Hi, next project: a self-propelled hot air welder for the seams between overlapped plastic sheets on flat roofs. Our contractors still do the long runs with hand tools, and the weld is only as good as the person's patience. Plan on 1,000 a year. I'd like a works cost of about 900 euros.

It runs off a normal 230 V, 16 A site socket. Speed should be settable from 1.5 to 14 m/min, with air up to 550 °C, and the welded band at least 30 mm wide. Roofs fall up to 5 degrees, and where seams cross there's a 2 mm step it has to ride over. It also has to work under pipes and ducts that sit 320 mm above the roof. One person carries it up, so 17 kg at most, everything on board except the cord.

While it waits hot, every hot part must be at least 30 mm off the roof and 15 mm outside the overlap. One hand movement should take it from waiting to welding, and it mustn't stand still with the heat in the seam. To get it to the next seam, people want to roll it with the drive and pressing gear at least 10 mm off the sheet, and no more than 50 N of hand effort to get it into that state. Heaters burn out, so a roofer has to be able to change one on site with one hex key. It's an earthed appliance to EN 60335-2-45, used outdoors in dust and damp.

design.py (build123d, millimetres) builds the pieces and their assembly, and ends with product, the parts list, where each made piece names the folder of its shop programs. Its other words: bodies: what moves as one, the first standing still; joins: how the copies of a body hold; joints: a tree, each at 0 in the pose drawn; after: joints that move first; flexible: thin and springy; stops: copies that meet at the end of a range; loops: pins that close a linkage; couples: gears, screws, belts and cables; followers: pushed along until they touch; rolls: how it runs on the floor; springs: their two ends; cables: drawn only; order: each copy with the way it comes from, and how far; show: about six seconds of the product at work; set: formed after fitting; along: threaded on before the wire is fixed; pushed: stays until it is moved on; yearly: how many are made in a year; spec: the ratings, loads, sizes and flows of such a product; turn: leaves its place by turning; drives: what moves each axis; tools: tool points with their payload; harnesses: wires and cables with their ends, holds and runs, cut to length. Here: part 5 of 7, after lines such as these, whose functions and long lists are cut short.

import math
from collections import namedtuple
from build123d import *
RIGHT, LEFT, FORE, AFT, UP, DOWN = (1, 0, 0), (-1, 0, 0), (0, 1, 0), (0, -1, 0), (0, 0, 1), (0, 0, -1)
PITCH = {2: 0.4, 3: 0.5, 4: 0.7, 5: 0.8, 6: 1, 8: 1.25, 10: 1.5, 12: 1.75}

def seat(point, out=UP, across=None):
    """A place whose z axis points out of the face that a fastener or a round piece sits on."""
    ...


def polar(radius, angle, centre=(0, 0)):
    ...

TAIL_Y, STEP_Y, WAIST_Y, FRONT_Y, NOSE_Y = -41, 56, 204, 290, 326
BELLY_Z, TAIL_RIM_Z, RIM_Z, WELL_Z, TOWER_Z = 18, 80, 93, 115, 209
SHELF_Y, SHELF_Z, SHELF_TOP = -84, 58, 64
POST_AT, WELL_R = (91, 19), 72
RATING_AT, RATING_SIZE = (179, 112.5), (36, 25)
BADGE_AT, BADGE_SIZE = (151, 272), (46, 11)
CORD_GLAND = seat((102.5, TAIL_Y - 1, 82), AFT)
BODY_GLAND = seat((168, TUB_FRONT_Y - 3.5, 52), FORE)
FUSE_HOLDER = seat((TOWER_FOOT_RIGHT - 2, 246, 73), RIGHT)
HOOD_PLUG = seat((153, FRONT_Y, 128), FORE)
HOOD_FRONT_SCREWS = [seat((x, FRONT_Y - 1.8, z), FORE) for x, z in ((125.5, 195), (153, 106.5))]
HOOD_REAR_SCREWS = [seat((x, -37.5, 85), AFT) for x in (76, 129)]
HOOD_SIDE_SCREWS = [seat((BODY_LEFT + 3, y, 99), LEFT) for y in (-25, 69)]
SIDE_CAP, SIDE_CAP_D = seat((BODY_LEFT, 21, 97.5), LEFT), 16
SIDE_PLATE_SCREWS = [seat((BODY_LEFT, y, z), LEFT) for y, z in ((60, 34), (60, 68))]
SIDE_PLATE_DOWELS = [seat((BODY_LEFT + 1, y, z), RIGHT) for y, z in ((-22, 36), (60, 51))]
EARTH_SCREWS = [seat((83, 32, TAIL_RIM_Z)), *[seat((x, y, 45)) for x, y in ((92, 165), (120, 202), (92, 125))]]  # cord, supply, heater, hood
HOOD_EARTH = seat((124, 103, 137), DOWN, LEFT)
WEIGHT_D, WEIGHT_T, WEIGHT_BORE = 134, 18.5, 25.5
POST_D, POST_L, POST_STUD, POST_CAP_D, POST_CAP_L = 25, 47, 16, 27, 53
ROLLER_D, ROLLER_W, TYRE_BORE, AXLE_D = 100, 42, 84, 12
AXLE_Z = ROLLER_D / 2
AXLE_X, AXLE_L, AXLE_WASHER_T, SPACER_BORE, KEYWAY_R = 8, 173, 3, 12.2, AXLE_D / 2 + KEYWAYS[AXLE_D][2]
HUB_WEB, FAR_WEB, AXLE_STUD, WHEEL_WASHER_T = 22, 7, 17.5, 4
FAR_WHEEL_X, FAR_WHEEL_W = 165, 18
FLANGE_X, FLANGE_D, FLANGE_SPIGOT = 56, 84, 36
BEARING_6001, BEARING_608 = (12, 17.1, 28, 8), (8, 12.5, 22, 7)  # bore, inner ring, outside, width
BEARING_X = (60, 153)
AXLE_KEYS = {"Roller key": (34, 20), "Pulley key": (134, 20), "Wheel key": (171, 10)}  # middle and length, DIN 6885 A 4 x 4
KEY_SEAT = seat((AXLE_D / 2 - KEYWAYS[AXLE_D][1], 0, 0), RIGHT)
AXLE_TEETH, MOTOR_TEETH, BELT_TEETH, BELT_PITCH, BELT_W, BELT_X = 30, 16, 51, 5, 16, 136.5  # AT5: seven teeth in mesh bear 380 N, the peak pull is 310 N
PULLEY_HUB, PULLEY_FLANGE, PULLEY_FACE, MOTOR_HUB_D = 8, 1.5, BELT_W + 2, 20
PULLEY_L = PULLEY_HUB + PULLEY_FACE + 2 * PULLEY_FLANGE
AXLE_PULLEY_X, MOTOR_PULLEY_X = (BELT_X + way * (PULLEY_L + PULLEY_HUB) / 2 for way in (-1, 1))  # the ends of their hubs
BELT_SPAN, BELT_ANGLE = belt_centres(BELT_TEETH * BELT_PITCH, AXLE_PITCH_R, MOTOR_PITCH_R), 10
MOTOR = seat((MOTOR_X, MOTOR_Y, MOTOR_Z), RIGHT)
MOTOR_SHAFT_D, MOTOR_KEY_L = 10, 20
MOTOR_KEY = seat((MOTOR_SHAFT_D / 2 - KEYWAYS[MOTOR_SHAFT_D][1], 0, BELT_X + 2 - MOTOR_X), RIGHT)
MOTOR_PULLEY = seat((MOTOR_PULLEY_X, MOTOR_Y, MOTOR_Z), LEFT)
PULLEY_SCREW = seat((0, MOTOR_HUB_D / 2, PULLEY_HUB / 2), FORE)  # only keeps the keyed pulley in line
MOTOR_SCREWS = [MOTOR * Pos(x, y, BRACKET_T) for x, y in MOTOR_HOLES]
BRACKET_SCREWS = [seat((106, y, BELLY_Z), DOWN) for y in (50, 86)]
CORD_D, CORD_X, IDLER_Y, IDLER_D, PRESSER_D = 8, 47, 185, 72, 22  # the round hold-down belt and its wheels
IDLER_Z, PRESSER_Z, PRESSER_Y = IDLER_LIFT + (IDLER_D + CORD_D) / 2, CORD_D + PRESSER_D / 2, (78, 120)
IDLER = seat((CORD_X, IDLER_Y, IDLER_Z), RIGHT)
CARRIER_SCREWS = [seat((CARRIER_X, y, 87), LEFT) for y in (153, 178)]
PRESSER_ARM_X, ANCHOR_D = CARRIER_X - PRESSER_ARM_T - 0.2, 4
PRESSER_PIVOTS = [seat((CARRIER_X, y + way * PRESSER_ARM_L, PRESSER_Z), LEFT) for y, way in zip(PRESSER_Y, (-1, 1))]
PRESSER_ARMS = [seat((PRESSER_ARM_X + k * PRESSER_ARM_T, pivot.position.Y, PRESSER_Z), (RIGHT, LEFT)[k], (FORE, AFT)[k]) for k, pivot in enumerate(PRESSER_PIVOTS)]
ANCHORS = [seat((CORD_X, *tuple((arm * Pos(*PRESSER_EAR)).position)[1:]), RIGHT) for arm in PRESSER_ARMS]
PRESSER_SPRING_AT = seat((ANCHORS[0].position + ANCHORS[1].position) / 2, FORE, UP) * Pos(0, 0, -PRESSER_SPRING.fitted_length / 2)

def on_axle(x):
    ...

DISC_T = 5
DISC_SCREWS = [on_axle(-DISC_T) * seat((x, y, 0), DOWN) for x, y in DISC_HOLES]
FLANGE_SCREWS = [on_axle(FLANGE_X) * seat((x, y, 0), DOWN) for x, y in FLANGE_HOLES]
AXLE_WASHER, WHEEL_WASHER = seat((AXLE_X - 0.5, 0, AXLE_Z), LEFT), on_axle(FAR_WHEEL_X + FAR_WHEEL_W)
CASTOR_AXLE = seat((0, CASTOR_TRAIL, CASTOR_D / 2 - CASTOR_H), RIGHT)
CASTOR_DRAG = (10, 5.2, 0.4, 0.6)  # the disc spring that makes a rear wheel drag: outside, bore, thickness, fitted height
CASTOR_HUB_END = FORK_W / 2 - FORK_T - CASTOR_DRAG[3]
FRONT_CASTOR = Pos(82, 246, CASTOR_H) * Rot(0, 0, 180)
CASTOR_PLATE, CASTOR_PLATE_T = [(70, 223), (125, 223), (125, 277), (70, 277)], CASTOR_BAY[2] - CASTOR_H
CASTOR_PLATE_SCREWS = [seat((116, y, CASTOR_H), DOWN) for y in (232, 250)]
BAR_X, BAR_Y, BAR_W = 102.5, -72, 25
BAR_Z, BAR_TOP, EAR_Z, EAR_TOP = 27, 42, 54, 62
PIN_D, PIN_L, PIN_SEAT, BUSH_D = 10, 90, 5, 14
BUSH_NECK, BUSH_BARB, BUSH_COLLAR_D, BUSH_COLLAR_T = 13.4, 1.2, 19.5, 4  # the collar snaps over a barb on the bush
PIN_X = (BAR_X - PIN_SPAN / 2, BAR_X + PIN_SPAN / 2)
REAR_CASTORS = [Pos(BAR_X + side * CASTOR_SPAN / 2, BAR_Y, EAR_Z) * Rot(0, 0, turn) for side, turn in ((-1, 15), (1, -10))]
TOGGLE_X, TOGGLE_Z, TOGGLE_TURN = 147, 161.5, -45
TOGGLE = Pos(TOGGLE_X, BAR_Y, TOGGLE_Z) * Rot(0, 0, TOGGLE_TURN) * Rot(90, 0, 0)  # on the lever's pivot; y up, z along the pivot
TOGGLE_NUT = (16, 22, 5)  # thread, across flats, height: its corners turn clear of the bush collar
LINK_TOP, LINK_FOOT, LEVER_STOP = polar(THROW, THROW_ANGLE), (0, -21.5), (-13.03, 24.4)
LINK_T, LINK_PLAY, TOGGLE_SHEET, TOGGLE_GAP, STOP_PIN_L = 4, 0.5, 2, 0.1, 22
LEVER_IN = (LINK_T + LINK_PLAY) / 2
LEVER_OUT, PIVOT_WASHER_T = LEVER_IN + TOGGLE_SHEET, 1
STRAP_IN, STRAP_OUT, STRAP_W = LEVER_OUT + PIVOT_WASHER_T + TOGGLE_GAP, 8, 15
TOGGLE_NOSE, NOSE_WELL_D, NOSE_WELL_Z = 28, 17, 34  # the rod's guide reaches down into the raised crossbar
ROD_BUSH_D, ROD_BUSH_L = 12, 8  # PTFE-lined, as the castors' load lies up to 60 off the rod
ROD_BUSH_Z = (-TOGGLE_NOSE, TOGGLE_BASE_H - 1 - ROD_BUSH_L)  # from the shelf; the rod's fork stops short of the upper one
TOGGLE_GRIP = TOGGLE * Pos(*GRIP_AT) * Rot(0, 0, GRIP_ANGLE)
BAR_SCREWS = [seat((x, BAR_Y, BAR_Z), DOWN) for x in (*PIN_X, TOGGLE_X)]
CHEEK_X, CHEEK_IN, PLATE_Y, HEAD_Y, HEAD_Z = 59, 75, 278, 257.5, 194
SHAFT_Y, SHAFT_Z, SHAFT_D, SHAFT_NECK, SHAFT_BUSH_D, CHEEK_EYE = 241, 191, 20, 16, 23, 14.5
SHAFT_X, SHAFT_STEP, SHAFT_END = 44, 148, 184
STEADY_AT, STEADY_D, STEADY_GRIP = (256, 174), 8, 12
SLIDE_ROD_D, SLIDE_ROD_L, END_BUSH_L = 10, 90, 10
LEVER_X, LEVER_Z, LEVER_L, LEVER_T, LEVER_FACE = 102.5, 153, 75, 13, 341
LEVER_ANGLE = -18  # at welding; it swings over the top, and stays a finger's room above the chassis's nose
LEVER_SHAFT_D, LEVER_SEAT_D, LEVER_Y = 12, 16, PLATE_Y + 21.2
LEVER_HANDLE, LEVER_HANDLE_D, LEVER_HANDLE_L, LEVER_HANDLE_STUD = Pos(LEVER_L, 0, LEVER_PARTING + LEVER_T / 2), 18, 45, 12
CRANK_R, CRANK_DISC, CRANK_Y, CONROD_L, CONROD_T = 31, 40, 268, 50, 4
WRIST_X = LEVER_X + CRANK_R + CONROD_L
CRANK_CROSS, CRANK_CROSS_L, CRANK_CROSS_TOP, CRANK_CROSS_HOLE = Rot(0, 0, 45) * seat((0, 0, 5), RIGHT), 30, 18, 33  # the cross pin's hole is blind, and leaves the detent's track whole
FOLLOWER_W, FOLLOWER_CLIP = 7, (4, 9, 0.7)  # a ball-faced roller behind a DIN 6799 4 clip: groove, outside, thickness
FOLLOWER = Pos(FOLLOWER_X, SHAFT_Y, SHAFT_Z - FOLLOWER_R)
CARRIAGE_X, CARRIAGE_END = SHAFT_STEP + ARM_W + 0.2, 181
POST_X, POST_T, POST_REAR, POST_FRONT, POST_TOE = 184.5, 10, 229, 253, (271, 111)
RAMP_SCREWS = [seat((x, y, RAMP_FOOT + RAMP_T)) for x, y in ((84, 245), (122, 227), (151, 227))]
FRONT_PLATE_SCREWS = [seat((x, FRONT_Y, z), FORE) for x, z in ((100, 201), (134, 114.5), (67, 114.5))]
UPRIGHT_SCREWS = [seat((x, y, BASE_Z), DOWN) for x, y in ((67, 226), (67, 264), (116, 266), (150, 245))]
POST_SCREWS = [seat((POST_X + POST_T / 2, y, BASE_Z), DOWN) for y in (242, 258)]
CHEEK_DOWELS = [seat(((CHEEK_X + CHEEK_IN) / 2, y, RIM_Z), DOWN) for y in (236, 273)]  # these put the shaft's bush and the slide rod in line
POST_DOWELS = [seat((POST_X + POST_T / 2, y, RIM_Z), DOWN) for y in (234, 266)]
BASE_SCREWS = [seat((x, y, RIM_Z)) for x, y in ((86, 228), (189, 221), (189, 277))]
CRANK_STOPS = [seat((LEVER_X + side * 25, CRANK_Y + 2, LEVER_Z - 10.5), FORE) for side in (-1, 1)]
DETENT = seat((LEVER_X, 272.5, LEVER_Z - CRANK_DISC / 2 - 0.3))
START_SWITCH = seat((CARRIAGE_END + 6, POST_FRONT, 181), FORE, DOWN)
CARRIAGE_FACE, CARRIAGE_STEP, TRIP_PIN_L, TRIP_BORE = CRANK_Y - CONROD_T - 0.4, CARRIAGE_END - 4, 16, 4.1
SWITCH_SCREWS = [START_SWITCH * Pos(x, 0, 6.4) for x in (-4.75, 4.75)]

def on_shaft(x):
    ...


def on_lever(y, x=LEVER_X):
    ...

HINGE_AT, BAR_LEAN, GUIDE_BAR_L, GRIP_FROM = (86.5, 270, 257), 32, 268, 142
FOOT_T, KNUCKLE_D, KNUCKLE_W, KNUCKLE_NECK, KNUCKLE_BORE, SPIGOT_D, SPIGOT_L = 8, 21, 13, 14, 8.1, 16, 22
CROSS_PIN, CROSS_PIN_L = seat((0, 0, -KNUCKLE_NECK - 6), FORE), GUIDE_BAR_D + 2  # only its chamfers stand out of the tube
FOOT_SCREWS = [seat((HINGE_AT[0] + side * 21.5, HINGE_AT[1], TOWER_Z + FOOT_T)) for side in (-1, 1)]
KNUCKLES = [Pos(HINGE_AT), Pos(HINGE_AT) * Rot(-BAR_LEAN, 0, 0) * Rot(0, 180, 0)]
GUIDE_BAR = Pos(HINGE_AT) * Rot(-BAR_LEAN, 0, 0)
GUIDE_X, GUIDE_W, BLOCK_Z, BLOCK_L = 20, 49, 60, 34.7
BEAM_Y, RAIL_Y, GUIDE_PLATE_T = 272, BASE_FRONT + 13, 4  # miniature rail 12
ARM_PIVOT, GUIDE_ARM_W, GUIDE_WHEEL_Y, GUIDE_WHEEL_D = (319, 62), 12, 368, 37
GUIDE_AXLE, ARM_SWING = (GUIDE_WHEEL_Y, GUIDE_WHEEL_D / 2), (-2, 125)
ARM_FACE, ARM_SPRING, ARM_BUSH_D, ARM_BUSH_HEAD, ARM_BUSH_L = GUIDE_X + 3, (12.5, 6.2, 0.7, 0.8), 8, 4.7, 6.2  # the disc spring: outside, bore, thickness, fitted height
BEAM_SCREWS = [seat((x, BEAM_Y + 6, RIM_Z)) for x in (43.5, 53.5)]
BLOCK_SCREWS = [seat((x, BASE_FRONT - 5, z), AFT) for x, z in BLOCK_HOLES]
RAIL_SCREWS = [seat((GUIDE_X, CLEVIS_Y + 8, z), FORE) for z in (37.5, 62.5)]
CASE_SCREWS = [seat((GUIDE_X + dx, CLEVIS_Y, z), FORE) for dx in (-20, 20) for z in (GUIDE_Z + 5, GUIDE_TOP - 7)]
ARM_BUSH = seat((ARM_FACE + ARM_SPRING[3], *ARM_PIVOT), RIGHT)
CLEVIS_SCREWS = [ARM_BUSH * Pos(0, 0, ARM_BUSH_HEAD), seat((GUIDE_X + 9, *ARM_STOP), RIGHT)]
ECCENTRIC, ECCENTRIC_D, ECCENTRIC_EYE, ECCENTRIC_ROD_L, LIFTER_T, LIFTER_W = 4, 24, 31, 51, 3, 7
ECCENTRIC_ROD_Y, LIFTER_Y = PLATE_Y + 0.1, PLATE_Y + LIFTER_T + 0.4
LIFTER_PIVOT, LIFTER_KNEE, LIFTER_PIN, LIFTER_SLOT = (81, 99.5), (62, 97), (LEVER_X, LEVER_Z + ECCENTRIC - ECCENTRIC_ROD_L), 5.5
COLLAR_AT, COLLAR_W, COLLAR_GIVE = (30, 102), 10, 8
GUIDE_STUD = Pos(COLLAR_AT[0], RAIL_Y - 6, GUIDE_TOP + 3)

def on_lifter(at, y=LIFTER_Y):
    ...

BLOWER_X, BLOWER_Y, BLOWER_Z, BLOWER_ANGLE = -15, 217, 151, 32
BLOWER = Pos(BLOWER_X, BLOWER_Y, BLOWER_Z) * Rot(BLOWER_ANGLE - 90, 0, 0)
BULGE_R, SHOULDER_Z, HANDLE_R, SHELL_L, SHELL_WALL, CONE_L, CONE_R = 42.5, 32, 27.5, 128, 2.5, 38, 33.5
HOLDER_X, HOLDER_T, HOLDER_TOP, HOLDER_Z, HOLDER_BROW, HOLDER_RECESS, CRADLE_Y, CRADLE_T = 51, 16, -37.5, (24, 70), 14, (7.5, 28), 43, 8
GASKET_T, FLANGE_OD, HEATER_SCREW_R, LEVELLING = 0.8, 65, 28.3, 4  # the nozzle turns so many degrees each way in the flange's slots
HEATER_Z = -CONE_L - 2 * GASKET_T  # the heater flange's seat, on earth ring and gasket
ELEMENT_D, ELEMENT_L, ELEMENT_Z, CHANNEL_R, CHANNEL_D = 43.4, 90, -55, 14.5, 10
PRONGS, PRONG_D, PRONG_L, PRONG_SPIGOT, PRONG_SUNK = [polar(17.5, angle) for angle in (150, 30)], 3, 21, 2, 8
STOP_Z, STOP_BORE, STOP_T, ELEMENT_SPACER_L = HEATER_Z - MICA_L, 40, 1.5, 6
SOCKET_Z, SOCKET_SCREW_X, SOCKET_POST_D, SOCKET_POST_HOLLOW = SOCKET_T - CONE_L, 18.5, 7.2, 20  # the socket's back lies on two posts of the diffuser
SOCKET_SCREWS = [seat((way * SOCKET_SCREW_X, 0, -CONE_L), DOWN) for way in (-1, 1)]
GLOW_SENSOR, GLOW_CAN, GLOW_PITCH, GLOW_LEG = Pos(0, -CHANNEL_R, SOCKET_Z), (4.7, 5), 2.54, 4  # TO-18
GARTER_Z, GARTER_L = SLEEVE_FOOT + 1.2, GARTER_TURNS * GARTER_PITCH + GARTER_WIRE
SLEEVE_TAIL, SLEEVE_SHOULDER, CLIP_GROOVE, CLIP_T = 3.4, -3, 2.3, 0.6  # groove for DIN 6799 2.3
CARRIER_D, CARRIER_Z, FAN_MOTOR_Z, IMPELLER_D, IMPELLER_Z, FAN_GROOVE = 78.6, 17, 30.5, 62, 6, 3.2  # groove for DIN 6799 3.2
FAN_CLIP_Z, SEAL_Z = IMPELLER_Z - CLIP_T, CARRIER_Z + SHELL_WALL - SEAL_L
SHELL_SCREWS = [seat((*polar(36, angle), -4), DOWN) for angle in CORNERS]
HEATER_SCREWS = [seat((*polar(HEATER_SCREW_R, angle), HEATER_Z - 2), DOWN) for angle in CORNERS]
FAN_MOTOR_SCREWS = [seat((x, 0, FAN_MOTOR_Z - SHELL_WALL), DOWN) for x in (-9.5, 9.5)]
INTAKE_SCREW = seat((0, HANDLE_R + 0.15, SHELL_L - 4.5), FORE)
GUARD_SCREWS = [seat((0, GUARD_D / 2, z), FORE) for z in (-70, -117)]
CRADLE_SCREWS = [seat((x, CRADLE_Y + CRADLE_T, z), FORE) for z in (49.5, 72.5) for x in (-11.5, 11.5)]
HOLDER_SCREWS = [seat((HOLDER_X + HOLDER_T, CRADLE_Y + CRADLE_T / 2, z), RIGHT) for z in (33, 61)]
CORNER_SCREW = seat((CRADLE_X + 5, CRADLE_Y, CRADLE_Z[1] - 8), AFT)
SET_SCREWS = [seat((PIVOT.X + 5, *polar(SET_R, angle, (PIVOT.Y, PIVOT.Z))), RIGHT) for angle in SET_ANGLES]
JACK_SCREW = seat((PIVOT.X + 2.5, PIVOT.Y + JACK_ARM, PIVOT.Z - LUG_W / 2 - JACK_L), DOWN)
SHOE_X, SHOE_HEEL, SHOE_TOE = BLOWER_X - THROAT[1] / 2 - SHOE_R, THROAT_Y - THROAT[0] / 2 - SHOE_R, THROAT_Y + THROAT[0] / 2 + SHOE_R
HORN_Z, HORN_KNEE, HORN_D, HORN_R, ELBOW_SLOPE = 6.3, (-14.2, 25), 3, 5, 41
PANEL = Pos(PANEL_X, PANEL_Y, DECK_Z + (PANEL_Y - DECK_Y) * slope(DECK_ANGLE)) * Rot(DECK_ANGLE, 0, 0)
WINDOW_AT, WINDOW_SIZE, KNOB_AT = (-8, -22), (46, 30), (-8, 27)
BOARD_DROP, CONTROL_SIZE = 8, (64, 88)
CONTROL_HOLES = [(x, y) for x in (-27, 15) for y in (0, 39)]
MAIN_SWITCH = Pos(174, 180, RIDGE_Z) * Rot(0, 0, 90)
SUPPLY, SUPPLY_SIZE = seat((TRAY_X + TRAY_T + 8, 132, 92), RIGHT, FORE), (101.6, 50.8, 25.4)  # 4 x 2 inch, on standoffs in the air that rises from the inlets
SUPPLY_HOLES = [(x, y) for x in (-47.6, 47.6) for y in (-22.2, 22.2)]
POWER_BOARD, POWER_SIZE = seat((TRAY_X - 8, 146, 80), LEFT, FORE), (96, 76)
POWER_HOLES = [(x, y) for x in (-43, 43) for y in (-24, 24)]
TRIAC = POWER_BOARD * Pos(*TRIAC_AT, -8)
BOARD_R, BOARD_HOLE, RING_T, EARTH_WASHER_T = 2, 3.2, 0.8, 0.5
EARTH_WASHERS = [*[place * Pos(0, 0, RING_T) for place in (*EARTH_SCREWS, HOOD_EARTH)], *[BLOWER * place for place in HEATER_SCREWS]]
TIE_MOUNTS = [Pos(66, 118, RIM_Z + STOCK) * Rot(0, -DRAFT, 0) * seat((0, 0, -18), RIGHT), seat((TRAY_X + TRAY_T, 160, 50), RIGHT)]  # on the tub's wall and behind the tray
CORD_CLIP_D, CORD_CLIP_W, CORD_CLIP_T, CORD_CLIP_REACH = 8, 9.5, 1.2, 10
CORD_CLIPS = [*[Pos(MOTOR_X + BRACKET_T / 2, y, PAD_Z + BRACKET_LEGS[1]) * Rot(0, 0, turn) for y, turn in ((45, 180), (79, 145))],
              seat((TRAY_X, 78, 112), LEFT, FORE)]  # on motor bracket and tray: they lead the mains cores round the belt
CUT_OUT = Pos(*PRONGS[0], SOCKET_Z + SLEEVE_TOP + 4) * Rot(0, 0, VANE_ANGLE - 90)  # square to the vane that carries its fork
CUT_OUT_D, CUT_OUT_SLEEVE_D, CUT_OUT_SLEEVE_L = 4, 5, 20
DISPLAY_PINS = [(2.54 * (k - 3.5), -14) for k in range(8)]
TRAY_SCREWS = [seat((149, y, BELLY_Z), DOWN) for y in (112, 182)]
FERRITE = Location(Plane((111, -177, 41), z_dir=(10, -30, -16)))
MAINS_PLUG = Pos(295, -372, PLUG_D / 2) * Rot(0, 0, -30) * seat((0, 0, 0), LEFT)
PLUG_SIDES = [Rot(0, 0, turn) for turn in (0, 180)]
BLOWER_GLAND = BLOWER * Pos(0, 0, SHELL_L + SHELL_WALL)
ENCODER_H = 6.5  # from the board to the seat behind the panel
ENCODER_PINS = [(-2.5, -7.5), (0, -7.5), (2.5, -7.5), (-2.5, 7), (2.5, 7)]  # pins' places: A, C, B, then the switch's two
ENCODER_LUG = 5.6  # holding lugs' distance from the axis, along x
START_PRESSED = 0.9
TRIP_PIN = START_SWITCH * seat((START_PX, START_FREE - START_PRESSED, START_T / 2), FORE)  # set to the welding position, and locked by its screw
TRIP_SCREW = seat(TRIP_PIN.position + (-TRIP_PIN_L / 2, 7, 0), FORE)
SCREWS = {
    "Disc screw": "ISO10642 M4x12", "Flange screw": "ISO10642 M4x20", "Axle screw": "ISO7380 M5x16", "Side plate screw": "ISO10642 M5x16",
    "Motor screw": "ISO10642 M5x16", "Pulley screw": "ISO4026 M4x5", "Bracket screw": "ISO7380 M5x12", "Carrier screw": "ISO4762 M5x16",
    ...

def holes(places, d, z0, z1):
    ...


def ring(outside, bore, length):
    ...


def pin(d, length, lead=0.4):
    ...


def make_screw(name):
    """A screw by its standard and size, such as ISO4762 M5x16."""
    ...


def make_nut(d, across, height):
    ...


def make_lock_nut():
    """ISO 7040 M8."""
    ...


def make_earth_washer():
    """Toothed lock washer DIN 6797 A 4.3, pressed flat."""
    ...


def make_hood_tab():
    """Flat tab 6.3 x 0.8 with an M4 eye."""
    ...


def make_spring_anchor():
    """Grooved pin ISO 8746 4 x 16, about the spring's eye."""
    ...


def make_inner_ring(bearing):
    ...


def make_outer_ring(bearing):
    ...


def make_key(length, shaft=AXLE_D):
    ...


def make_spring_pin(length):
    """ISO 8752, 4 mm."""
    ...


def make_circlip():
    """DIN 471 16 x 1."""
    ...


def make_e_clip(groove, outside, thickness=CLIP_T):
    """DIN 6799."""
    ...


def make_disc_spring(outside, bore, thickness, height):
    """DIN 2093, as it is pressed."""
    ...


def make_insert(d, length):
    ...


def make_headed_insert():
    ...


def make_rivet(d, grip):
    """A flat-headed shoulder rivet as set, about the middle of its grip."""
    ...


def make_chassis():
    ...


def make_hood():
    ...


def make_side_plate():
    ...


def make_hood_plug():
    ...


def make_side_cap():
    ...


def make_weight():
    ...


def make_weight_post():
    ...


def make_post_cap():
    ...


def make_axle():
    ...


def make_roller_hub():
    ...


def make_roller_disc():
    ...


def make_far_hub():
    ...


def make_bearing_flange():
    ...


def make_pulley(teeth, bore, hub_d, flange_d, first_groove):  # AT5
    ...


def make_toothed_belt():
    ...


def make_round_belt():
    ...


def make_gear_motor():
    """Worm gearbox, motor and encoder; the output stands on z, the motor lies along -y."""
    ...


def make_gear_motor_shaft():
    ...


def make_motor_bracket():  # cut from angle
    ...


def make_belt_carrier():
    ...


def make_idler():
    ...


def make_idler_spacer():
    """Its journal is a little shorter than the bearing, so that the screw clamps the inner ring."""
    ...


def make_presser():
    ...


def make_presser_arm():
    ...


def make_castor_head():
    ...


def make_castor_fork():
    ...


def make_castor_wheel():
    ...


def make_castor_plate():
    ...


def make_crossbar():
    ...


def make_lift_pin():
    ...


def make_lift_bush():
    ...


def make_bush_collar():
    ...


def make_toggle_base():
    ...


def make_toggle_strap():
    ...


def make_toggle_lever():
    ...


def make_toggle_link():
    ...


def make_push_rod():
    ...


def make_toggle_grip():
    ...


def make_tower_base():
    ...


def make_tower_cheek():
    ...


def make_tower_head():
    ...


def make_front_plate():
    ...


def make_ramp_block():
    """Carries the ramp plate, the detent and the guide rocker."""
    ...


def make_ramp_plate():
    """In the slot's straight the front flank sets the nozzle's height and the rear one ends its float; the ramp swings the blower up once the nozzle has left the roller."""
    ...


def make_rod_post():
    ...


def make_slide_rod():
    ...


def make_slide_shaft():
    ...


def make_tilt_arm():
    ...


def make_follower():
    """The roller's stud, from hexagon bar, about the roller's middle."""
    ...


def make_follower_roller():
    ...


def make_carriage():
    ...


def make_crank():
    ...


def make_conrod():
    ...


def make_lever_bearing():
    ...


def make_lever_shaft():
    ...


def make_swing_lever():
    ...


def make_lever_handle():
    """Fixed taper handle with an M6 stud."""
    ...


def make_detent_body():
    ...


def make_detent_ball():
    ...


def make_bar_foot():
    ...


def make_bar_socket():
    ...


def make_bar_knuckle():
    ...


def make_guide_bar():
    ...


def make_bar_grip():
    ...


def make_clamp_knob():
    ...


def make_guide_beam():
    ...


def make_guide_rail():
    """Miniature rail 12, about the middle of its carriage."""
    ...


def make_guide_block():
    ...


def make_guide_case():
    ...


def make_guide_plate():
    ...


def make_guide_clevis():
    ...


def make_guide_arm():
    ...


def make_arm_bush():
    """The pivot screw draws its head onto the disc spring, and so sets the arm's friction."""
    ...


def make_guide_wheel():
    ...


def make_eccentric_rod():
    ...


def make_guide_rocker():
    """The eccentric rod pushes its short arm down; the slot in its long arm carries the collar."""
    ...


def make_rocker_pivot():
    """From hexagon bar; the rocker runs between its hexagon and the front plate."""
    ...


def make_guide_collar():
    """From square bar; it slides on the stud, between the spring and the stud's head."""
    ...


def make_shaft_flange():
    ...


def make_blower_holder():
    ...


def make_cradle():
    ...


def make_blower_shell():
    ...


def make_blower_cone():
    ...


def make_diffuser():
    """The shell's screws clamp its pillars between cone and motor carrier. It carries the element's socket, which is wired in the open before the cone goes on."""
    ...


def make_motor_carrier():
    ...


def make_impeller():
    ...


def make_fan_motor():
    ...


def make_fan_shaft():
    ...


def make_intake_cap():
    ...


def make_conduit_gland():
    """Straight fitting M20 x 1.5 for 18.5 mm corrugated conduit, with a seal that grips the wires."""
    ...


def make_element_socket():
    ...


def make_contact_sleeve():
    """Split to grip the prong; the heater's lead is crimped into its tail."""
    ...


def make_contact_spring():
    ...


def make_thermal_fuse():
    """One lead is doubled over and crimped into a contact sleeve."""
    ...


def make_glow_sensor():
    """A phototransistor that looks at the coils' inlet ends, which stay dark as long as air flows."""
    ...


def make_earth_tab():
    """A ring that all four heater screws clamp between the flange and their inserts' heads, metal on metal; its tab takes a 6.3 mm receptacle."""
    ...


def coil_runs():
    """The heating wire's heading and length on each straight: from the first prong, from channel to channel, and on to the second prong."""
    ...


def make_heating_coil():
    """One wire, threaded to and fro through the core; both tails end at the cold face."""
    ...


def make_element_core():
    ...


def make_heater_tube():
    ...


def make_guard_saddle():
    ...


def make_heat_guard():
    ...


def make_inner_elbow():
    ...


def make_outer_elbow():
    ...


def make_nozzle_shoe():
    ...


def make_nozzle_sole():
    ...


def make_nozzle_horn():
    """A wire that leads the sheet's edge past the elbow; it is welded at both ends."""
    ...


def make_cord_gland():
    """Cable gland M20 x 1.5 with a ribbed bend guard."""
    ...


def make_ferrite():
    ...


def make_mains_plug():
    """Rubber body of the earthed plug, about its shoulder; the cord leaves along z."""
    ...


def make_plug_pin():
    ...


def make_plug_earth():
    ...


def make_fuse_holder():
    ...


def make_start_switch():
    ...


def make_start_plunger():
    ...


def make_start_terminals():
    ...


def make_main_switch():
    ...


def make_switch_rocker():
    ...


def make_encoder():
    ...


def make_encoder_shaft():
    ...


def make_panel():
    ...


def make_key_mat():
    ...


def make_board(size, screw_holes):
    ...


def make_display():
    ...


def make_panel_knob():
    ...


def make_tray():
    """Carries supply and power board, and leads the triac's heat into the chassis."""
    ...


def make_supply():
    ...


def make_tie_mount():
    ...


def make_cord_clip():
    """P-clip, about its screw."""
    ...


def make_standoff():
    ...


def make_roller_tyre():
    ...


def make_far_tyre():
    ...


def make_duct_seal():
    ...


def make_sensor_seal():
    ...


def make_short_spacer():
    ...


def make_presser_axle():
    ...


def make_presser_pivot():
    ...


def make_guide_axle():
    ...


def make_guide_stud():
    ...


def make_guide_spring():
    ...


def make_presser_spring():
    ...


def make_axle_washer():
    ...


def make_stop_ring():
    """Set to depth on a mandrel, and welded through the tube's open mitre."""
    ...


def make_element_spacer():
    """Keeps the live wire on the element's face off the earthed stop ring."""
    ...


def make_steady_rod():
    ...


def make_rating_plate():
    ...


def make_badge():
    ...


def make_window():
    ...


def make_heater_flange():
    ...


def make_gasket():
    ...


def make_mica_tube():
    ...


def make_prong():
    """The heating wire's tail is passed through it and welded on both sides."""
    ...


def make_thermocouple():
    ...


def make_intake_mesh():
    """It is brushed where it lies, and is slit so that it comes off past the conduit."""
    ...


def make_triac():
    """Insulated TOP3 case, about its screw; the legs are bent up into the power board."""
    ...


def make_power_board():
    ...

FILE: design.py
def make_control_board():
    with BuildPart() as board:
        add(make_board(CONTROL_SIZE, CONTROL_HOLES))
        with Locations(WINDOW_AT):
            holes(DISPLAY_PINS, 1, 0, 1.6)
        with Locations(KNOB_AT):
            holes(ENCODER_PINS, 1, 0, 1.6)
            holes([(-ENCODER_LUG, 0), (ENCODER_LUG, 0)], 2.6, 0, 1.6)
    return board.part


if __name__ == "__main__":
    screw = {name: make_screw(size) for name, size in SCREWS.items()}
    weight, presser, presser_axle = make_weight(), make_presser(), make_presser_axle()
    presser_arm, presser_pivot, spring_anchor = make_presser_arm(), make_presser_pivot(), make_spring_anchor()
    inner_ring, outer_ring = make_inner_ring(BEARING_6001), make_outer_ring(BEARING_6001)
    castor_head, castor_fork, castor_wheel, castor_drag = make_castor_head(), make_castor_fork(), make_castor_wheel(), make_disc_spring(*CASTOR_DRAG)
    lift_pin, lift_bush, bush_collar = make_lift_pin(), make_lift_bush(), make_bush_collar()
    toggle_strap, toggle_lever, bar_knuckle = make_toggle_strap(), make_toggle_lever(), make_bar_knuckle()
    cord_clip, prong, guard_saddle, standoff, conduit_gland = make_cord_clip(), make_prong(), make_guard_saddle(), make_standoff(), make_conduit_gland()
    contact_sleeve, contact_spring, sleeve_clip = make_contact_sleeve(), make_contact_spring(), make_e_clip(CLIP_GROOVE, 6.3)
    plug_pin, plug_earth, earth_washer, tie_mount = make_plug_pin(), make_plug_earth(), make_earth_washer(), make_tie_mount()
    assembly = Compound(children=[
        Location() * make_chassis(),  # Chassis-1
        Location() * make_hood(),  # Hood-1
        Location() * make_side_plate(),  # Side plate-1
        SIDE_CAP * make_side_cap(),  # Side cap-1
        *[place * screw["Side plate screw"] for place in SIDE_PLATE_SCREWS],  # Side plate screw
        *[place * pin(4, 12) for place in SIDE_PLATE_DOWELS],  # Side plate dowel
        *[place * screw["Hood front screw"] for place in HOOD_FRONT_SCREWS],  # Hood front screw
        *[place * screw["Hood rear screw"] for place in HOOD_REAR_SCREWS],  # Hood rear screw
        *[place * screw["Hood side screw"] for place in HOOD_SIDE_SCREWS],  # Hood side screw
        seat((RATING_AT[0], FRONT_Y - 0.5, RATING_AT[1]), FORE) * make_rating_plate(),  # Rating plate-1
        Pos(*BADGE_AT, TOWER_Z) * make_badge(),  # Badge-1
        HOOD_PLUG * make_hood_plug(),  # Hood plug-1
        Pos(*POST_AT, WELL_Z) * make_weight_post(),  # Weight post-1
        *[Pos(*POST_AT, WELL_Z + k * WEIGHT_T) * weight for k in range(2)],  # Weight
        Pos(*POST_AT, WELL_Z + POST_L) * make_post_cap(),  # Post cap-1

        on_axle(AXLE_X) * make_axle(),  # Axle-1
        on_axle(AXLE_KEYS["Roller key"][0]) * KEY_SEAT * make_key(AXLE_KEYS["Roller key"][1]),  # Roller key-1
        on_axle(AXLE_KEYS["Pulley key"][0]) * KEY_SEAT * make_key(AXLE_KEYS["Pulley key"][1]),  # Pulley key-1
        on_axle(AXLE_KEYS["Wheel key"][0]) * KEY_SEAT * make_key(AXLE_KEYS["Wheel key"][1]),  # Wheel key-1
        on_axle(0) * make_roller_hub(),  # Roller hub-1
        on_axle(0) * make_roller_tyre(),  # Roller tyre-1
        on_axle(-DISC_T) * make_roller_disc(),  # Roller disc-1
        *[place * screw["Disc screw"] for place in DISC_SCREWS],  # Disc screw
        on_axle(FLANGE_X) * make_bearing_flange(),  # Bearing flange-1
        *[place * screw["Flange screw"] for place in FLANGE_SCREWS],  # Flange screw
        *[on_axle(x) * inner_ring for x in BEARING_X],  # Axle bearing inner ring
        *[on_axle(x) * outer_ring for x in BEARING_X],  # Axle bearing outer ring
        on_axle(AXLE_PULLEY_X) * make_pulley(AXLE_TEETH, AXLE_D, 34, 51, 90 + BELT_ANGLE),  # Axle pulley-1
        on_axle(AXLE_PULLEY_X + PULLEY_L) * make_short_spacer(),  # Short spacer-1
        on_axle(FAR_WHEEL_X) * make_far_hub(),  # Far hub-1
        on_axle(FAR_WHEEL_X) * make_far_tyre(),  # Far tyre-1
        AXLE_WASHER * make_axle_washer(),  # Axle washer-1
        AXLE_WASHER * Pos(0, 0, AXLE_WASHER_T) * screw["Axle screw"],  # Axle screw-1
        WHEEL_WASHER * ring(21, 8.4, WHEEL_WASHER_T),  # Wheel washer-1
        WHEEL_WASHER * Pos(0, 0, WHEEL_WASHER_T) * make_lock_nut(),  # Wheel nut-1
        Location() * make_motor_bracket(),  # Motor bracket-1
        *[place * screw["Bracket screw"] for place in BRACKET_SCREWS],  # Bracket screw
        MOTOR * make_gear_motor(),  # Gear motor-1
        MOTOR * make_gear_motor_shaft(),  # Gear motor shaft-1
        *[place * screw["Motor screw"] for place in MOTOR_SCREWS],  # Motor screw
        MOTOR * MOTOR_KEY * make_key(MOTOR_KEY_L, MOTOR_SHAFT_D),  # Motor key-1
        MOTOR_PULLEY * make_pulley(MOTOR_TEETH, MOTOR_SHAFT_D, MOTOR_HUB_D, 30, 180 / MOTOR_TEETH - BELT_ANGLE),  # Motor pulley-1
        MOTOR_PULLEY * PULLEY_SCREW * screw["Pulley screw"],  # Pulley screw-1
        seat((BELT_X, 0, AXLE_Z), RIGHT, (0, *polar(1, BELT_ANGLE))) * make_toothed_belt(),  # Toothed belt-1

        Location() * make_belt_carrier(),  # Belt carrier-1
        *[place * screw["Carrier screw"] for place in CARRIER_SCREWS],  # Carrier screw
        IDLER * make_idler(),  # Idler-1
        IDLER * Pos(0, 0, -5) * make_inner_ring(BEARING_608),  # Idler bearing inner ring-1
        IDLER * Pos(0, 0, -5) * make_outer_ring(BEARING_608),  # Idler bearing outer ring-1
        IDLER * Pos(0, 0, 2) * make_idler_spacer(),  # Idler spacer-1
        IDLER * seat((0, 0, -5), DOWN) * screw["Idler screw"],  # Idler screw-1
        *[seat((CORD_X, y, PRESSER_Z), RIGHT) * presser for y in PRESSER_Y],  # Presser
        *[seat((PRESSER_ARM_X, y, PRESSER_Z), LEFT) * presser_axle for y in PRESSER_Y],  # Presser axle
        *[place * presser_arm for place in PRESSER_ARMS],  # Presser arm
        *[place * presser_pivot for place in PRESSER_PIVOTS],  # Presser pivot
        *[place * spring_anchor for place in ANCHORS],  # Spring anchor
        PRESSER_SPRING_AT * make_presser_spring(),  # Presser spring-1
        seat((CORD_X, 0, 0), RIGHT, FORE) * make_round_belt(),  # Round belt-1

        FRONT_CASTOR * make_castor_head(),  # Front castor head-1
        FRONT_CASTOR * make_castor_fork(),  # Front castor fork-1
        FRONT_CASTOR * CASTOR_AXLE * make_castor_wheel(),  # Front castor wheel-1
        *[place * castor_head for place in REAR_CASTORS],  # Castor head
        *[place * castor_fork for place in REAR_CASTORS],  # Castor fork
        *[place * CASTOR_AXLE * castor_wheel for place in REAR_CASTORS],  # Castor wheel
        *[place * CASTOR_AXLE * Pos(0, 0, CASTOR_HUB_END) * castor_drag for place in REAR_CASTORS],  # Castor friction washer
        *[place * Pos(0, 0, EAR_TOP - EAR_Z) * screw["Rear castor screw"] for place in REAR_CASTORS],  # Rear castor screw
        FRONT_CASTOR * Pos(0, 0, CASTOR_PLATE_T) * screw["Front castor screw"],  # Front castor screw-1
        Location() * make_castor_plate(),  # Castor plate-1
        *[place * screw["Castor plate screw"] for place in CASTOR_PLATE_SCREWS],  # Castor plate screw
        Location() * make_crossbar(),  # Crossbar-1
        *[place * screw["Crossbar screw"] for place in BAR_SCREWS],  # Crossbar screw
        *[Pos(x, BAR_Y, BAR_TOP - PIN_SEAT) * lift_pin for x in PIN_X],  # Lift pin
        *[Pos(x, BAR_Y, SHELF_TOP) * lift_bush for x in PIN_X],  # Lift bush
        *[Pos(x, BAR_Y, SHELF_Z - BUSH_COLLAR_T) * bush_collar for x in PIN_X],  # Bush collar
        Pos(TOGGLE_X, BAR_Y, SHELF_TOP) * Rot(0, 0, TOGGLE_TURN) * make_toggle_base(),  # Toggle base-1
        Pos(TOGGLE_X, BAR_Y, SHELF_Z - TOGGLE_NUT[2]) * Rot(0, 0, 30) * make_nut(*TOGGLE_NUT),  # Toggle nut-1
        *[Pos(TOGGLE_X, BAR_Y, SHELF_TOP + z) * ring(ROD_BUSH_D, PIN_D, ROD_BUSH_L) for z in ROD_BUSH_Z],  # Rod bush
        Pos(TOGGLE_X, BAR_Y, NOSE_WELL_Z) * Rot(0, 0, TOGGLE_TURN) * make_push_rod(),  # Push rod-1
        *[TOGGLE * Rot(0, turn, 0) * toggle_strap for turn in (0, 180)],  # Toggle strap
        *[TOGGLE * Pos(0, 0, z) * toggle_lever for z in (LEVER_IN, -LEVER_OUT)],  # Toggle lever
        *[TOGGLE * Rot(0, turn, 0) * Pos(0, 0, STRAP_IN - PIVOT_WASHER_T) * ring(10, 5.3, PIVOT_WASHER_T) for turn in (0, 180)],  # Pivot washer
        TOGGLE * make_toggle_link(),  # Toggle link-1
        TOGGLE * make_rivet(5, 2 * (STRAP_IN + TOGGLE_SHEET)),  # Pivot rivet-1
        TOGGLE * Pos(*LINK_TOP) * make_rivet(5, 2 * LEVER_OUT),  # Link rivet-1
        TOGGLE * Pos(*LEVER_STOP, STOP_PIN_L / 2) * make_spring_pin(STOP_PIN_L),  # Stop pin-1
        TOGGLE * Pos(*LINK_FOOT, -5) * pin(4, 10),  # Link pin-1
        TOGGLE_GRIP * make_toggle_grip(),  # Toggle grip-1

        Location() * make_tower_base(),  # Tower base-1
        *[place * screw["Base screw"] for place in BASE_SCREWS],  # Base screw
        Location() * make_tower_cheek(),  # Tower cheek-1
        Location() * make_tower_head(),  # Tower head-1
        Location() * make_ramp_block(),  # Ramp block-1
        Location() * make_ramp_plate(),  # Ramp plate-1
        *[place * screw["Ramp screw"] for place in RAMP_SCREWS],  # Ramp screw
        *[place * Pos(0, 0, -6.5) * pin(4, 12) for place in CHEEK_DOWELS + POST_DOWELS],  # Tower dowel
        *[place * screw["Upright screw"] for place in UPRIGHT_SCREWS],  # Upright screw
        Location() * make_rod_post(),  # Rod post-1
        *[place * screw["Post screw"] for place in POST_SCREWS],  # Post screw
        Location() * make_front_plate(),  # Front plate-1
        *[place * screw["Front plate screw"] for place in FRONT_PLATE_SCREWS],  # Front plate screw
        on_shaft(CHEEK_X) * ring(SHAFT_BUSH_D, SHAFT_D, 15),  # Shaft bush-1
        seat((CHEEK_X, *STEADY_AT), RIGHT) * ring(STEADY_D + 2, STEADY_D, 10),  # Steady bush-1
        on_shaft(SHAFT_END - END_BUSH_L) * ring(SLIDE_ROD_D + 2, SLIDE_ROD_D, END_BUSH_L),  # End bush-1
        on_shaft(POST_X + POST_T - SLIDE_ROD_L) * make_slide_rod(),  # Slide rod-1
        on_shaft(SHAFT_X) * make_slide_shaft(),  # Slide shaft-1
        on_shaft(SHAFT_STEP) * make_tilt_arm(),  # Tilt arm-1
        FOLLOWER * make_follower(),  # Follower-1
        FOLLOWER * make_follower_roller(),  # Follower roller-1
        FOLLOWER * seat((0, 0, -FOLLOWER_W / 2 - 0.1), DOWN) * make_e_clip(*FOLLOWER_CLIP),  # Follower clip-1
        Location() * make_carriage(),  # Carriage-1
        TRIP_PIN * pin(4, TRIP_PIN_L),  # Trip pin-1
        TRIP_SCREW * screw["Trip screw"],  # Trip screw-1
        on_shaft(CARRIAGE_END + 0.1) * Rot(0, 0, 90) * make_circlip(),  # Circlip-1
        seat((CHEEK_X, *STEADY_AT), RIGHT) * make_steady_rod(),  # Steady rod-1
        on_lever(CRANK_Y - 12.2, WRIST_X) * pin(6, 12),  # Wrist pin-1
        on_lever(CRANK_Y - CONROD_T - 0.2, LEVER_X + CRANK_R) * make_conrod(),  # Conrod-1
        on_lever(CRANK_Y - CONROD_T - 0.2, LEVER_X + CRANK_R) * pin(6, 12),  # Crank pin-1
        on_lever(CRANK_Y) * make_crank(),  # Crank-1
        on_lever(CRANK_Y) * make_lever_shaft(),  # Lever shaft-1
        on_lever(CRANK_Y) * CRANK_CROSS * Pos(0, 0, CRANK_CROSS_TOP) * make_spring_pin(CRANK_CROSS_L),  # Crank cross pin-1
        on_lever(PLATE_Y) * make_lever_bearing(),  # Lever bearing-1
        on_lever(LEVER_Y) * Rot(0, 0, -LEVER_ANGLE) * make_swing_lever(),  # Swing lever-1
        on_lever(LEVER_Y) * Rot(0, 0, -LEVER_ANGLE) * LEVER_HANDLE * make_lever_handle(),  # Lever handle-1
        on_lever(CRANK_Y) * Rot(0, 0, -LEVER_ANGLE) * seat((0, 10, 47), FORE) * make_spring_pin(20),  # Lever cross pin-1
        *[place * pin(5, 16) for place in CRANK_STOPS],  # Crank stop
        DETENT * make_detent_body(),  # Detent body-1
        DETENT * make_detent_ball(),  # Detent ball-1
        START_SWITCH * make_start_switch(),  # Start switch-1
        START_SWITCH * make_start_terminals(),  # Start terminals-1
        START_SWITCH * Pos(0, -START_PRESSED) * make_start_plunger(),  # Start plunger-1
        *[place * screw["Switch screw"] for place in SWITCH_SCREWS],  # Switch screw

        Pos(*HINGE_AT[:2], TOWER_Z) * make_bar_foot(),  # Bar foot-1
        FOOT_SCREWS[0] * screw["Long foot screw"],  # Long foot screw-1
        FOOT_SCREWS[1] * screw["Short foot screw"],  # Short foot screw-1
        KNUCKLES[0] * make_bar_socket(),  # Bar socket-1
        *[place * bar_knuckle for place in KNUCKLES],  # Bar knuckle
        KNUCKLES[1] * CROSS_PIN * Pos(0, 0, CROSS_PIN_L / 2) * make_spring_pin(CROSS_PIN_L),  # Knuckle cross pin-1
        KNUCKLES[0] * seat((-KNUCKLE_W, 0, 0), LEFT) * screw["Knuckle screw"],  # Knuckle screw-1
        KNUCKLES[0] * seat((KNUCKLE_W, 0, 0), RIGHT) * make_clamp_knob(),  # Clamp knob-1
        GUIDE_BAR * make_guide_bar(),  # Guide bar-1
        GUIDE_BAR * Pos(0, 0, GRIP_FROM) * make_bar_grip(),  # Bar grip-1

        Location() * make_guide_beam(),  # Guide beam-1
        *[place * screw["Beam screw"] for place in BEAM_SCREWS],  # Beam screw
        Pos(GUIDE_X, RAIL_Y, BLOCK_Z) * make_guide_block(),  # Guide block-1
        Pos(GUIDE_X, RAIL_Y, BLOCK_Z) * make_guide_rail(),  # Guide rail-1
        *[place * screw["Block screw"] for place in BLOCK_SCREWS],  # Block screw
        *[place * screw["Rail screw"] for place in RAIL_SCREWS],  # Rail screw
        Location() * make_guide_case(),  # Guide case-1
        Location() * make_guide_plate(),  # Guide plate-1
        *[place * screw["Case screw"] for place in CASE_SCREWS],  # Case screw
        Location() * make_guide_clevis(),  # Guide clevis-1
        *[place * screw["Clevis screw"] for place in CLEVIS_SCREWS],  # Clevis screw
        ARM_BUSH * make_arm_bush(),  # Arm bush-1
        seat((ARM_FACE, *ARM_PIVOT), RIGHT) * make_disc_spring(*ARM_SPRING),  # Arm friction washer-1
        Location() * make_guide_arm(),  # Guide arm-1
        seat((GUIDE_X - 3, *GUIDE_AXLE), LEFT) * make_guide_axle(),  # Guide axle-1
        seat((0, *GUIDE_AXLE), RIGHT) * make_guide_wheel(),  # Guide wheel-1
        on_lifter((LEVER_X, LEVER_Z + ECCENTRIC), ECCENTRIC_ROD_Y) * Rot(0, 0, 90) * make_eccentric_rod(),  # Eccentric rod-1
        Location() * make_guide_rocker(),  # Guide rocker-1
        on_lifter(LIFTER_PIN, LIFTER_Y - LIFTER_T) * pin(4, 2 * LIFTER_T),  # Rocker pin-1
        on_lifter(LIFTER_PIVOT, PLATE_Y) * make_rocker_pivot(),  # Rocker pivot-1
        seat((COLLAR_AT[0], GUIDE_STUD.position.Y, COLLAR_AT[1]), AFT) * make_guide_collar(),  # Guide collar-1
        GUIDE_STUD * make_guide_stud(),  # Guide stud-1
        GUIDE_STUD * make_guide_spring(),  # Guide spring-1

        BLOWER * make_shaft_flange(),  # Shaft flange-1
        *[BLOWER * place * screw["Height screw"] for place in SET_SCREWS],  # Height screw
        BLOWER * make_blower_holder(),  # Blower holder-1
        BLOWER * JACK_SCREW * screw["Jack screw"],  # Jack screw-1
        *[BLOWER * place * screw["Holder screw"] for place in HOLDER_SCREWS],  # Holder screw
        BLOWER * make_cradle(),  # Cradle-1
        BLOWER * CORNER_SCREW * screw["Corner screw"],  # Corner screw-1
        *[BLOWER * place * screw["Cradle screw"] for place in CRADLE_SCREWS],  # Cradle screw
        *[BLOWER * place * Pos(0, 0, -CRADLE_T) * make_insert(5, 8) for place in CRADLE_SCREWS],  # Shell insert
        BLOWER * make_blower_shell(),  # Blower shell-1
        BLOWER * make_blower_cone(),  # Blower cone-1
        *[BLOWER * place * screw["Shell screw"] for place in SHELL_SCREWS],  # Shell screw
        BLOWER * make_diffuser(),  # Diffuser-1
        BLOWER * make_motor_carrier(),  # Motor carrier-1
        BLOWER * Pos(0, 0, SEAL_Z) * make_duct_seal(),  # Duct seal-1
        BLOWER * Pos(0, 0, SEAL_Z) * Rot(0, 0, 180) * make_sensor_seal(),  # Sensor seal-1
        BLOWER * make_impeller(),  # Impeller-1
        BLOWER * Pos(0, 0, FAN_CLIP_Z) * make_e_clip(FAN_GROOVE, 7),  # Impeller clip-1
        BLOWER * Pos(0, 0, FAN_MOTOR_Z) * make_fan_motor(),  # Fan motor-1
        BLOWER * Pos(0, 0, FAN_MOTOR_Z) * make_fan_shaft(),  # Fan shaft-1
        *[BLOWER * place * screw["Fan motor screw"] for place in FAN_MOTOR_SCREWS],  # Fan motor screw
        BLOWER * Pos(0, 0, SHELL_L) * make_intake_cap(),  # Intake cap-1
        BLOWER_GLAND * make_intake_mesh(),  # Intake mesh-1
        BLOWER * INTAKE_SCREW * screw["Intake screw"],  # Intake screw-1
        BLOWER * Pos(0, 0, -CONE_L) * make_element_socket(),  # Element socket-1
        *[BLOWER * place * screw["Socket screw"] for place in SOCKET_SCREWS],  # Socket screw
        BLOWER * GLOW_SENSOR * make_glow_sensor(),  # Glow sensor-1
        BLOWER * Pos(0, 0, ELEMENT_Z) * make_element_core(),  # Element core-1
        BLOWER * Pos(0, 0, ELEMENT_Z) * make_heating_coil(),  # Heating coil-1
        *[BLOWER * Pos(x, y, SOCKET_Z) * contact_sleeve for x, y in PRONGS],  # Contact sleeve
        *[BLOWER * Pos(x, y, SOCKET_Z + GARTER_Z) * contact_spring for x, y in PRONGS],  # Contact spring
        *[BLOWER * seat((x, y, SOCKET_Z), UP, (-x, 0, 0)) * sleeve_clip for x, y in PRONGS],  # Sleeve clip

        BLOWER * CUT_OUT * make_thermal_fuse(),  # Thermal fuse-1
        BLOWER * CUT_OUT * seat((0, 2, 0), FORE) * ring(CUT_OUT_SLEEVE_D, CUT_OUT_D, CUT_OUT_SLEEVE_L),  # Fuse sleeve-1
        BLOWER * Pos(0, 0, HEATER_Z) * make_earth_tab(),  # Earth tab-1
        *[BLOWER * Pos(*PRONGS[k], ELEMENT_Z - PRONG_SUNK) * Rot(0, 0, coil_runs()[k][0]) * prong for k in (0, -1)],  # Prong
        BLOWER * make_thermocouple(),  # Thermocouple-1
        BLOWER * Pos(0, 0, STOP_Z) * make_mica_tube(),  # Mica tube-1
        BLOWER * Pos(0, 0, ELEMENT_Z - ELEMENT_L - ELEMENT_SPACER_L) * make_element_spacer(),  # Element spacer-1
        BLOWER * Pos(0, 0, HEATER_Z + GASKET_T) * make_gasket(),  # Gasket-1
        BLOWER * Pos(0, 0, HEATER_Z - 2) * make_heater_flange(),  # Heater flange-1
        *[BLOWER * place * Pos(0, 0, EARTH_WASHER_T) * screw["Heater screw"] for place in HEATER_SCREWS],  # Heater screw
        *[BLOWER * place * Pos(0, 0, -2 - 2 * GASKET_T) * make_headed_insert() for place in HEATER_SCREWS],  # Cone insert
        BLOWER * make_heater_tube(),  # Heater tube-1
        *[BLOWER * Pos(0, 0, place.position.Z) * guard_saddle for place in GUARD_SCREWS],  # Guard saddle
        BLOWER * Pos(0, 0, STOP_Z - STOP_T) * make_stop_ring(),  # Stop ring-1
        BLOWER * make_heat_guard(),  # Heat guard-1
        *[BLOWER * place * screw["Guard screw"] for place in GUARD_SCREWS],  # Guard screw
        Location() * make_inner_elbow(),  # Inner elbow-1
        Location() * make_outer_elbow(),  # Outer elbow-1
        Location() * make_nozzle_shoe(),  # Nozzle shoe-1
        Location() * make_nozzle_sole(),  # Nozzle sole-1
        Pos(BLOWER_X, SHOE_TOE, HORN_Z) * make_nozzle_horn(),  # Nozzle horn-1

        CORD_GLAND * make_cord_gland(),  # Cord gland-1
        FERRITE * make_ferrite(),  # Ferrite-1
        MAINS_PLUG * make_mains_plug(),  # Mains plug-1
        *[MAINS_PLUG * place * plug_pin for place in PLUG_SIDES],  # Plug pin
        *[MAINS_PLUG * place * plug_earth for place in PLUG_SIDES],  # Plug earth contact
        *[place * conduit_gland for place in (BODY_GLAND, BLOWER_GLAND)],  # Conduit gland
        FUSE_HOLDER * make_fuse_holder(),  # Fuse holder-1
        HOOD_EARTH * make_hood_tab(),  # Hood earth tab-1
        *[place * earth_washer for place in EARTH_WASHERS],  # Earth washer
        *[place * Pos(0, 0, RING_T + EARTH_WASHER_T) * screw["Earth screw"] for place in (*EARTH_SCREWS, HOOD_EARTH)],  # Earth screw
        MAIN_SWITCH * make_main_switch(),  # Main switch-1
        MAIN_SWITCH * make_switch_rocker(),  # Switch rocker-1
        Location() * make_tray(),  # Tray-1
        *[place * screw["Tray screw"] for place in TRAY_SCREWS],  # Tray screw
        *[place * tie_mount for place in TIE_MOUNTS],  # Tie mount
        *[place * cord_clip for place in CORD_CLIPS],  # Cord clip
        *[place * Pos(0, 0, 2 * CORD_CLIP_T) * screw["Clip screw"] for place in CORD_CLIPS],  # Clip screw
        SUPPLY * make_supply(),  # Supply-1
        *[SUPPLY * Pos(x, y, 1.6) * screw["Supply screw"] for x, y in SUPPLY_HOLES],  # Supply screw
        *[board * Pos(x, y) * standoff for board, places in ((POWER_BOARD, POWER_HOLES), (SUPPLY, SUPPLY_HOLES)) for x, y in places],  # Standoff
        TRIAC * make_triac(),  # Triac-1
        TRIAC * Pos(0, 0, 1.5) * screw["Triac screw"],  # Triac screw-1
        POWER_BOARD * make_power_board(),  # Power board-1
        *[POWER_BOARD * Pos(x, y, 1.6) * screw["Power board screw"] for x, y in POWER_HOLES],  # Power board screw
        PANEL * make_panel(),  # Panel-1
        PANEL * Pos(*WINDOW_AT, 0.2) * make_window(),  # Window-1
        PANEL * make_key_mat(),  # Key mat-1
        PANEL * Pos(0, 0, -BOARD_DROP - 1.6) * make_control_board(),  # Control board-1
        *[PANEL * seat((x, y, -BOARD_DROP - 1.6), DOWN) * screw["Control board screw"] for x, y in CONTROL_HOLES],  # Control board screw
        PANEL * Pos(*WINDOW_AT, -BOARD_DROP) * make_display(),  # Display-1
        PANEL * Pos(*KNOB_AT, ENCODER_H - BOARD_DROP) * make_encoder(),  # Encoder-1
        PANEL * Pos(*KNOB_AT, ENCODER_H - BOARD_DROP) * make_encoder_shaft(),  # Encoder shaft-1
        PANEL * Pos(*KNOB_AT, 2) * Rot(0, 0, 90) * make_panel_knob(),  # Panel knob-1
    ])


# ---- The product

def made(material, finish, *names, **more):
    return {name: {"folder": name.lower().replace(" ", "_"), "material": material, "finish": finish, **more} for name in names}


def bought(what, material, finish, grams, *threads):
    return {"bought": what, "material": material, "finish": finish, "grams": grams, **({"threads": list(threads)} if threads else {})}


def spot(place, z=0):
    return [round(v, 3) for v in (place * Pos(0, 0, z)).position]


def way(place, direction=UP):
    return [round(v, 6) for v in (place * Pos(direction)).position - place.position]


def thread(male, d, z0, z1, place=Location(), pitch=None):
    return {"male": male, "d": d, "pitch": pitch or PITCH[d], "from": spot(place, z0), "to": spot(place, z1)}


def each(name, count):
    return [f"{name}-{k + 1}" for k in range(count)]


def one(*names):
    return [f"{name}-1" for name in names]


def hinge(name, on, at, axis, limits=None, **more):
    return {"name": name, "type": "hinge", "on": on, "moves": name, "at": list(at), "axis": list(axis), **({"range": limits} if limits else {}), **more}


def slide(name, on, at, axis, limits, **more):
    return {**hinge(name, on, at, axis, limits, **more), "type": "slide"}


def put(copies, direction=None, travel=30, **more):
    copies = [copies] if isinstance(copies, str) else copies
    return {"put": copies, **({"from": list(direction), "travel": travel} if direction else {}), **more}


def end(on, by, place, row=RIGHT, **more):
    """A wire's end or a plug that leaves along the place's axis."""
    return {"on": on, "by": by, "at": spot(place), "out": way(place), "row": way(place, row), **more}


def hold(by, place):
    return {"by": by, "at": spot(place), "along": way(place)}


def fork(at, along):
    return {"at": list(at), "along": list(along)}


def power(ref):
    return {"board": "Power board-1", "ref": ref}
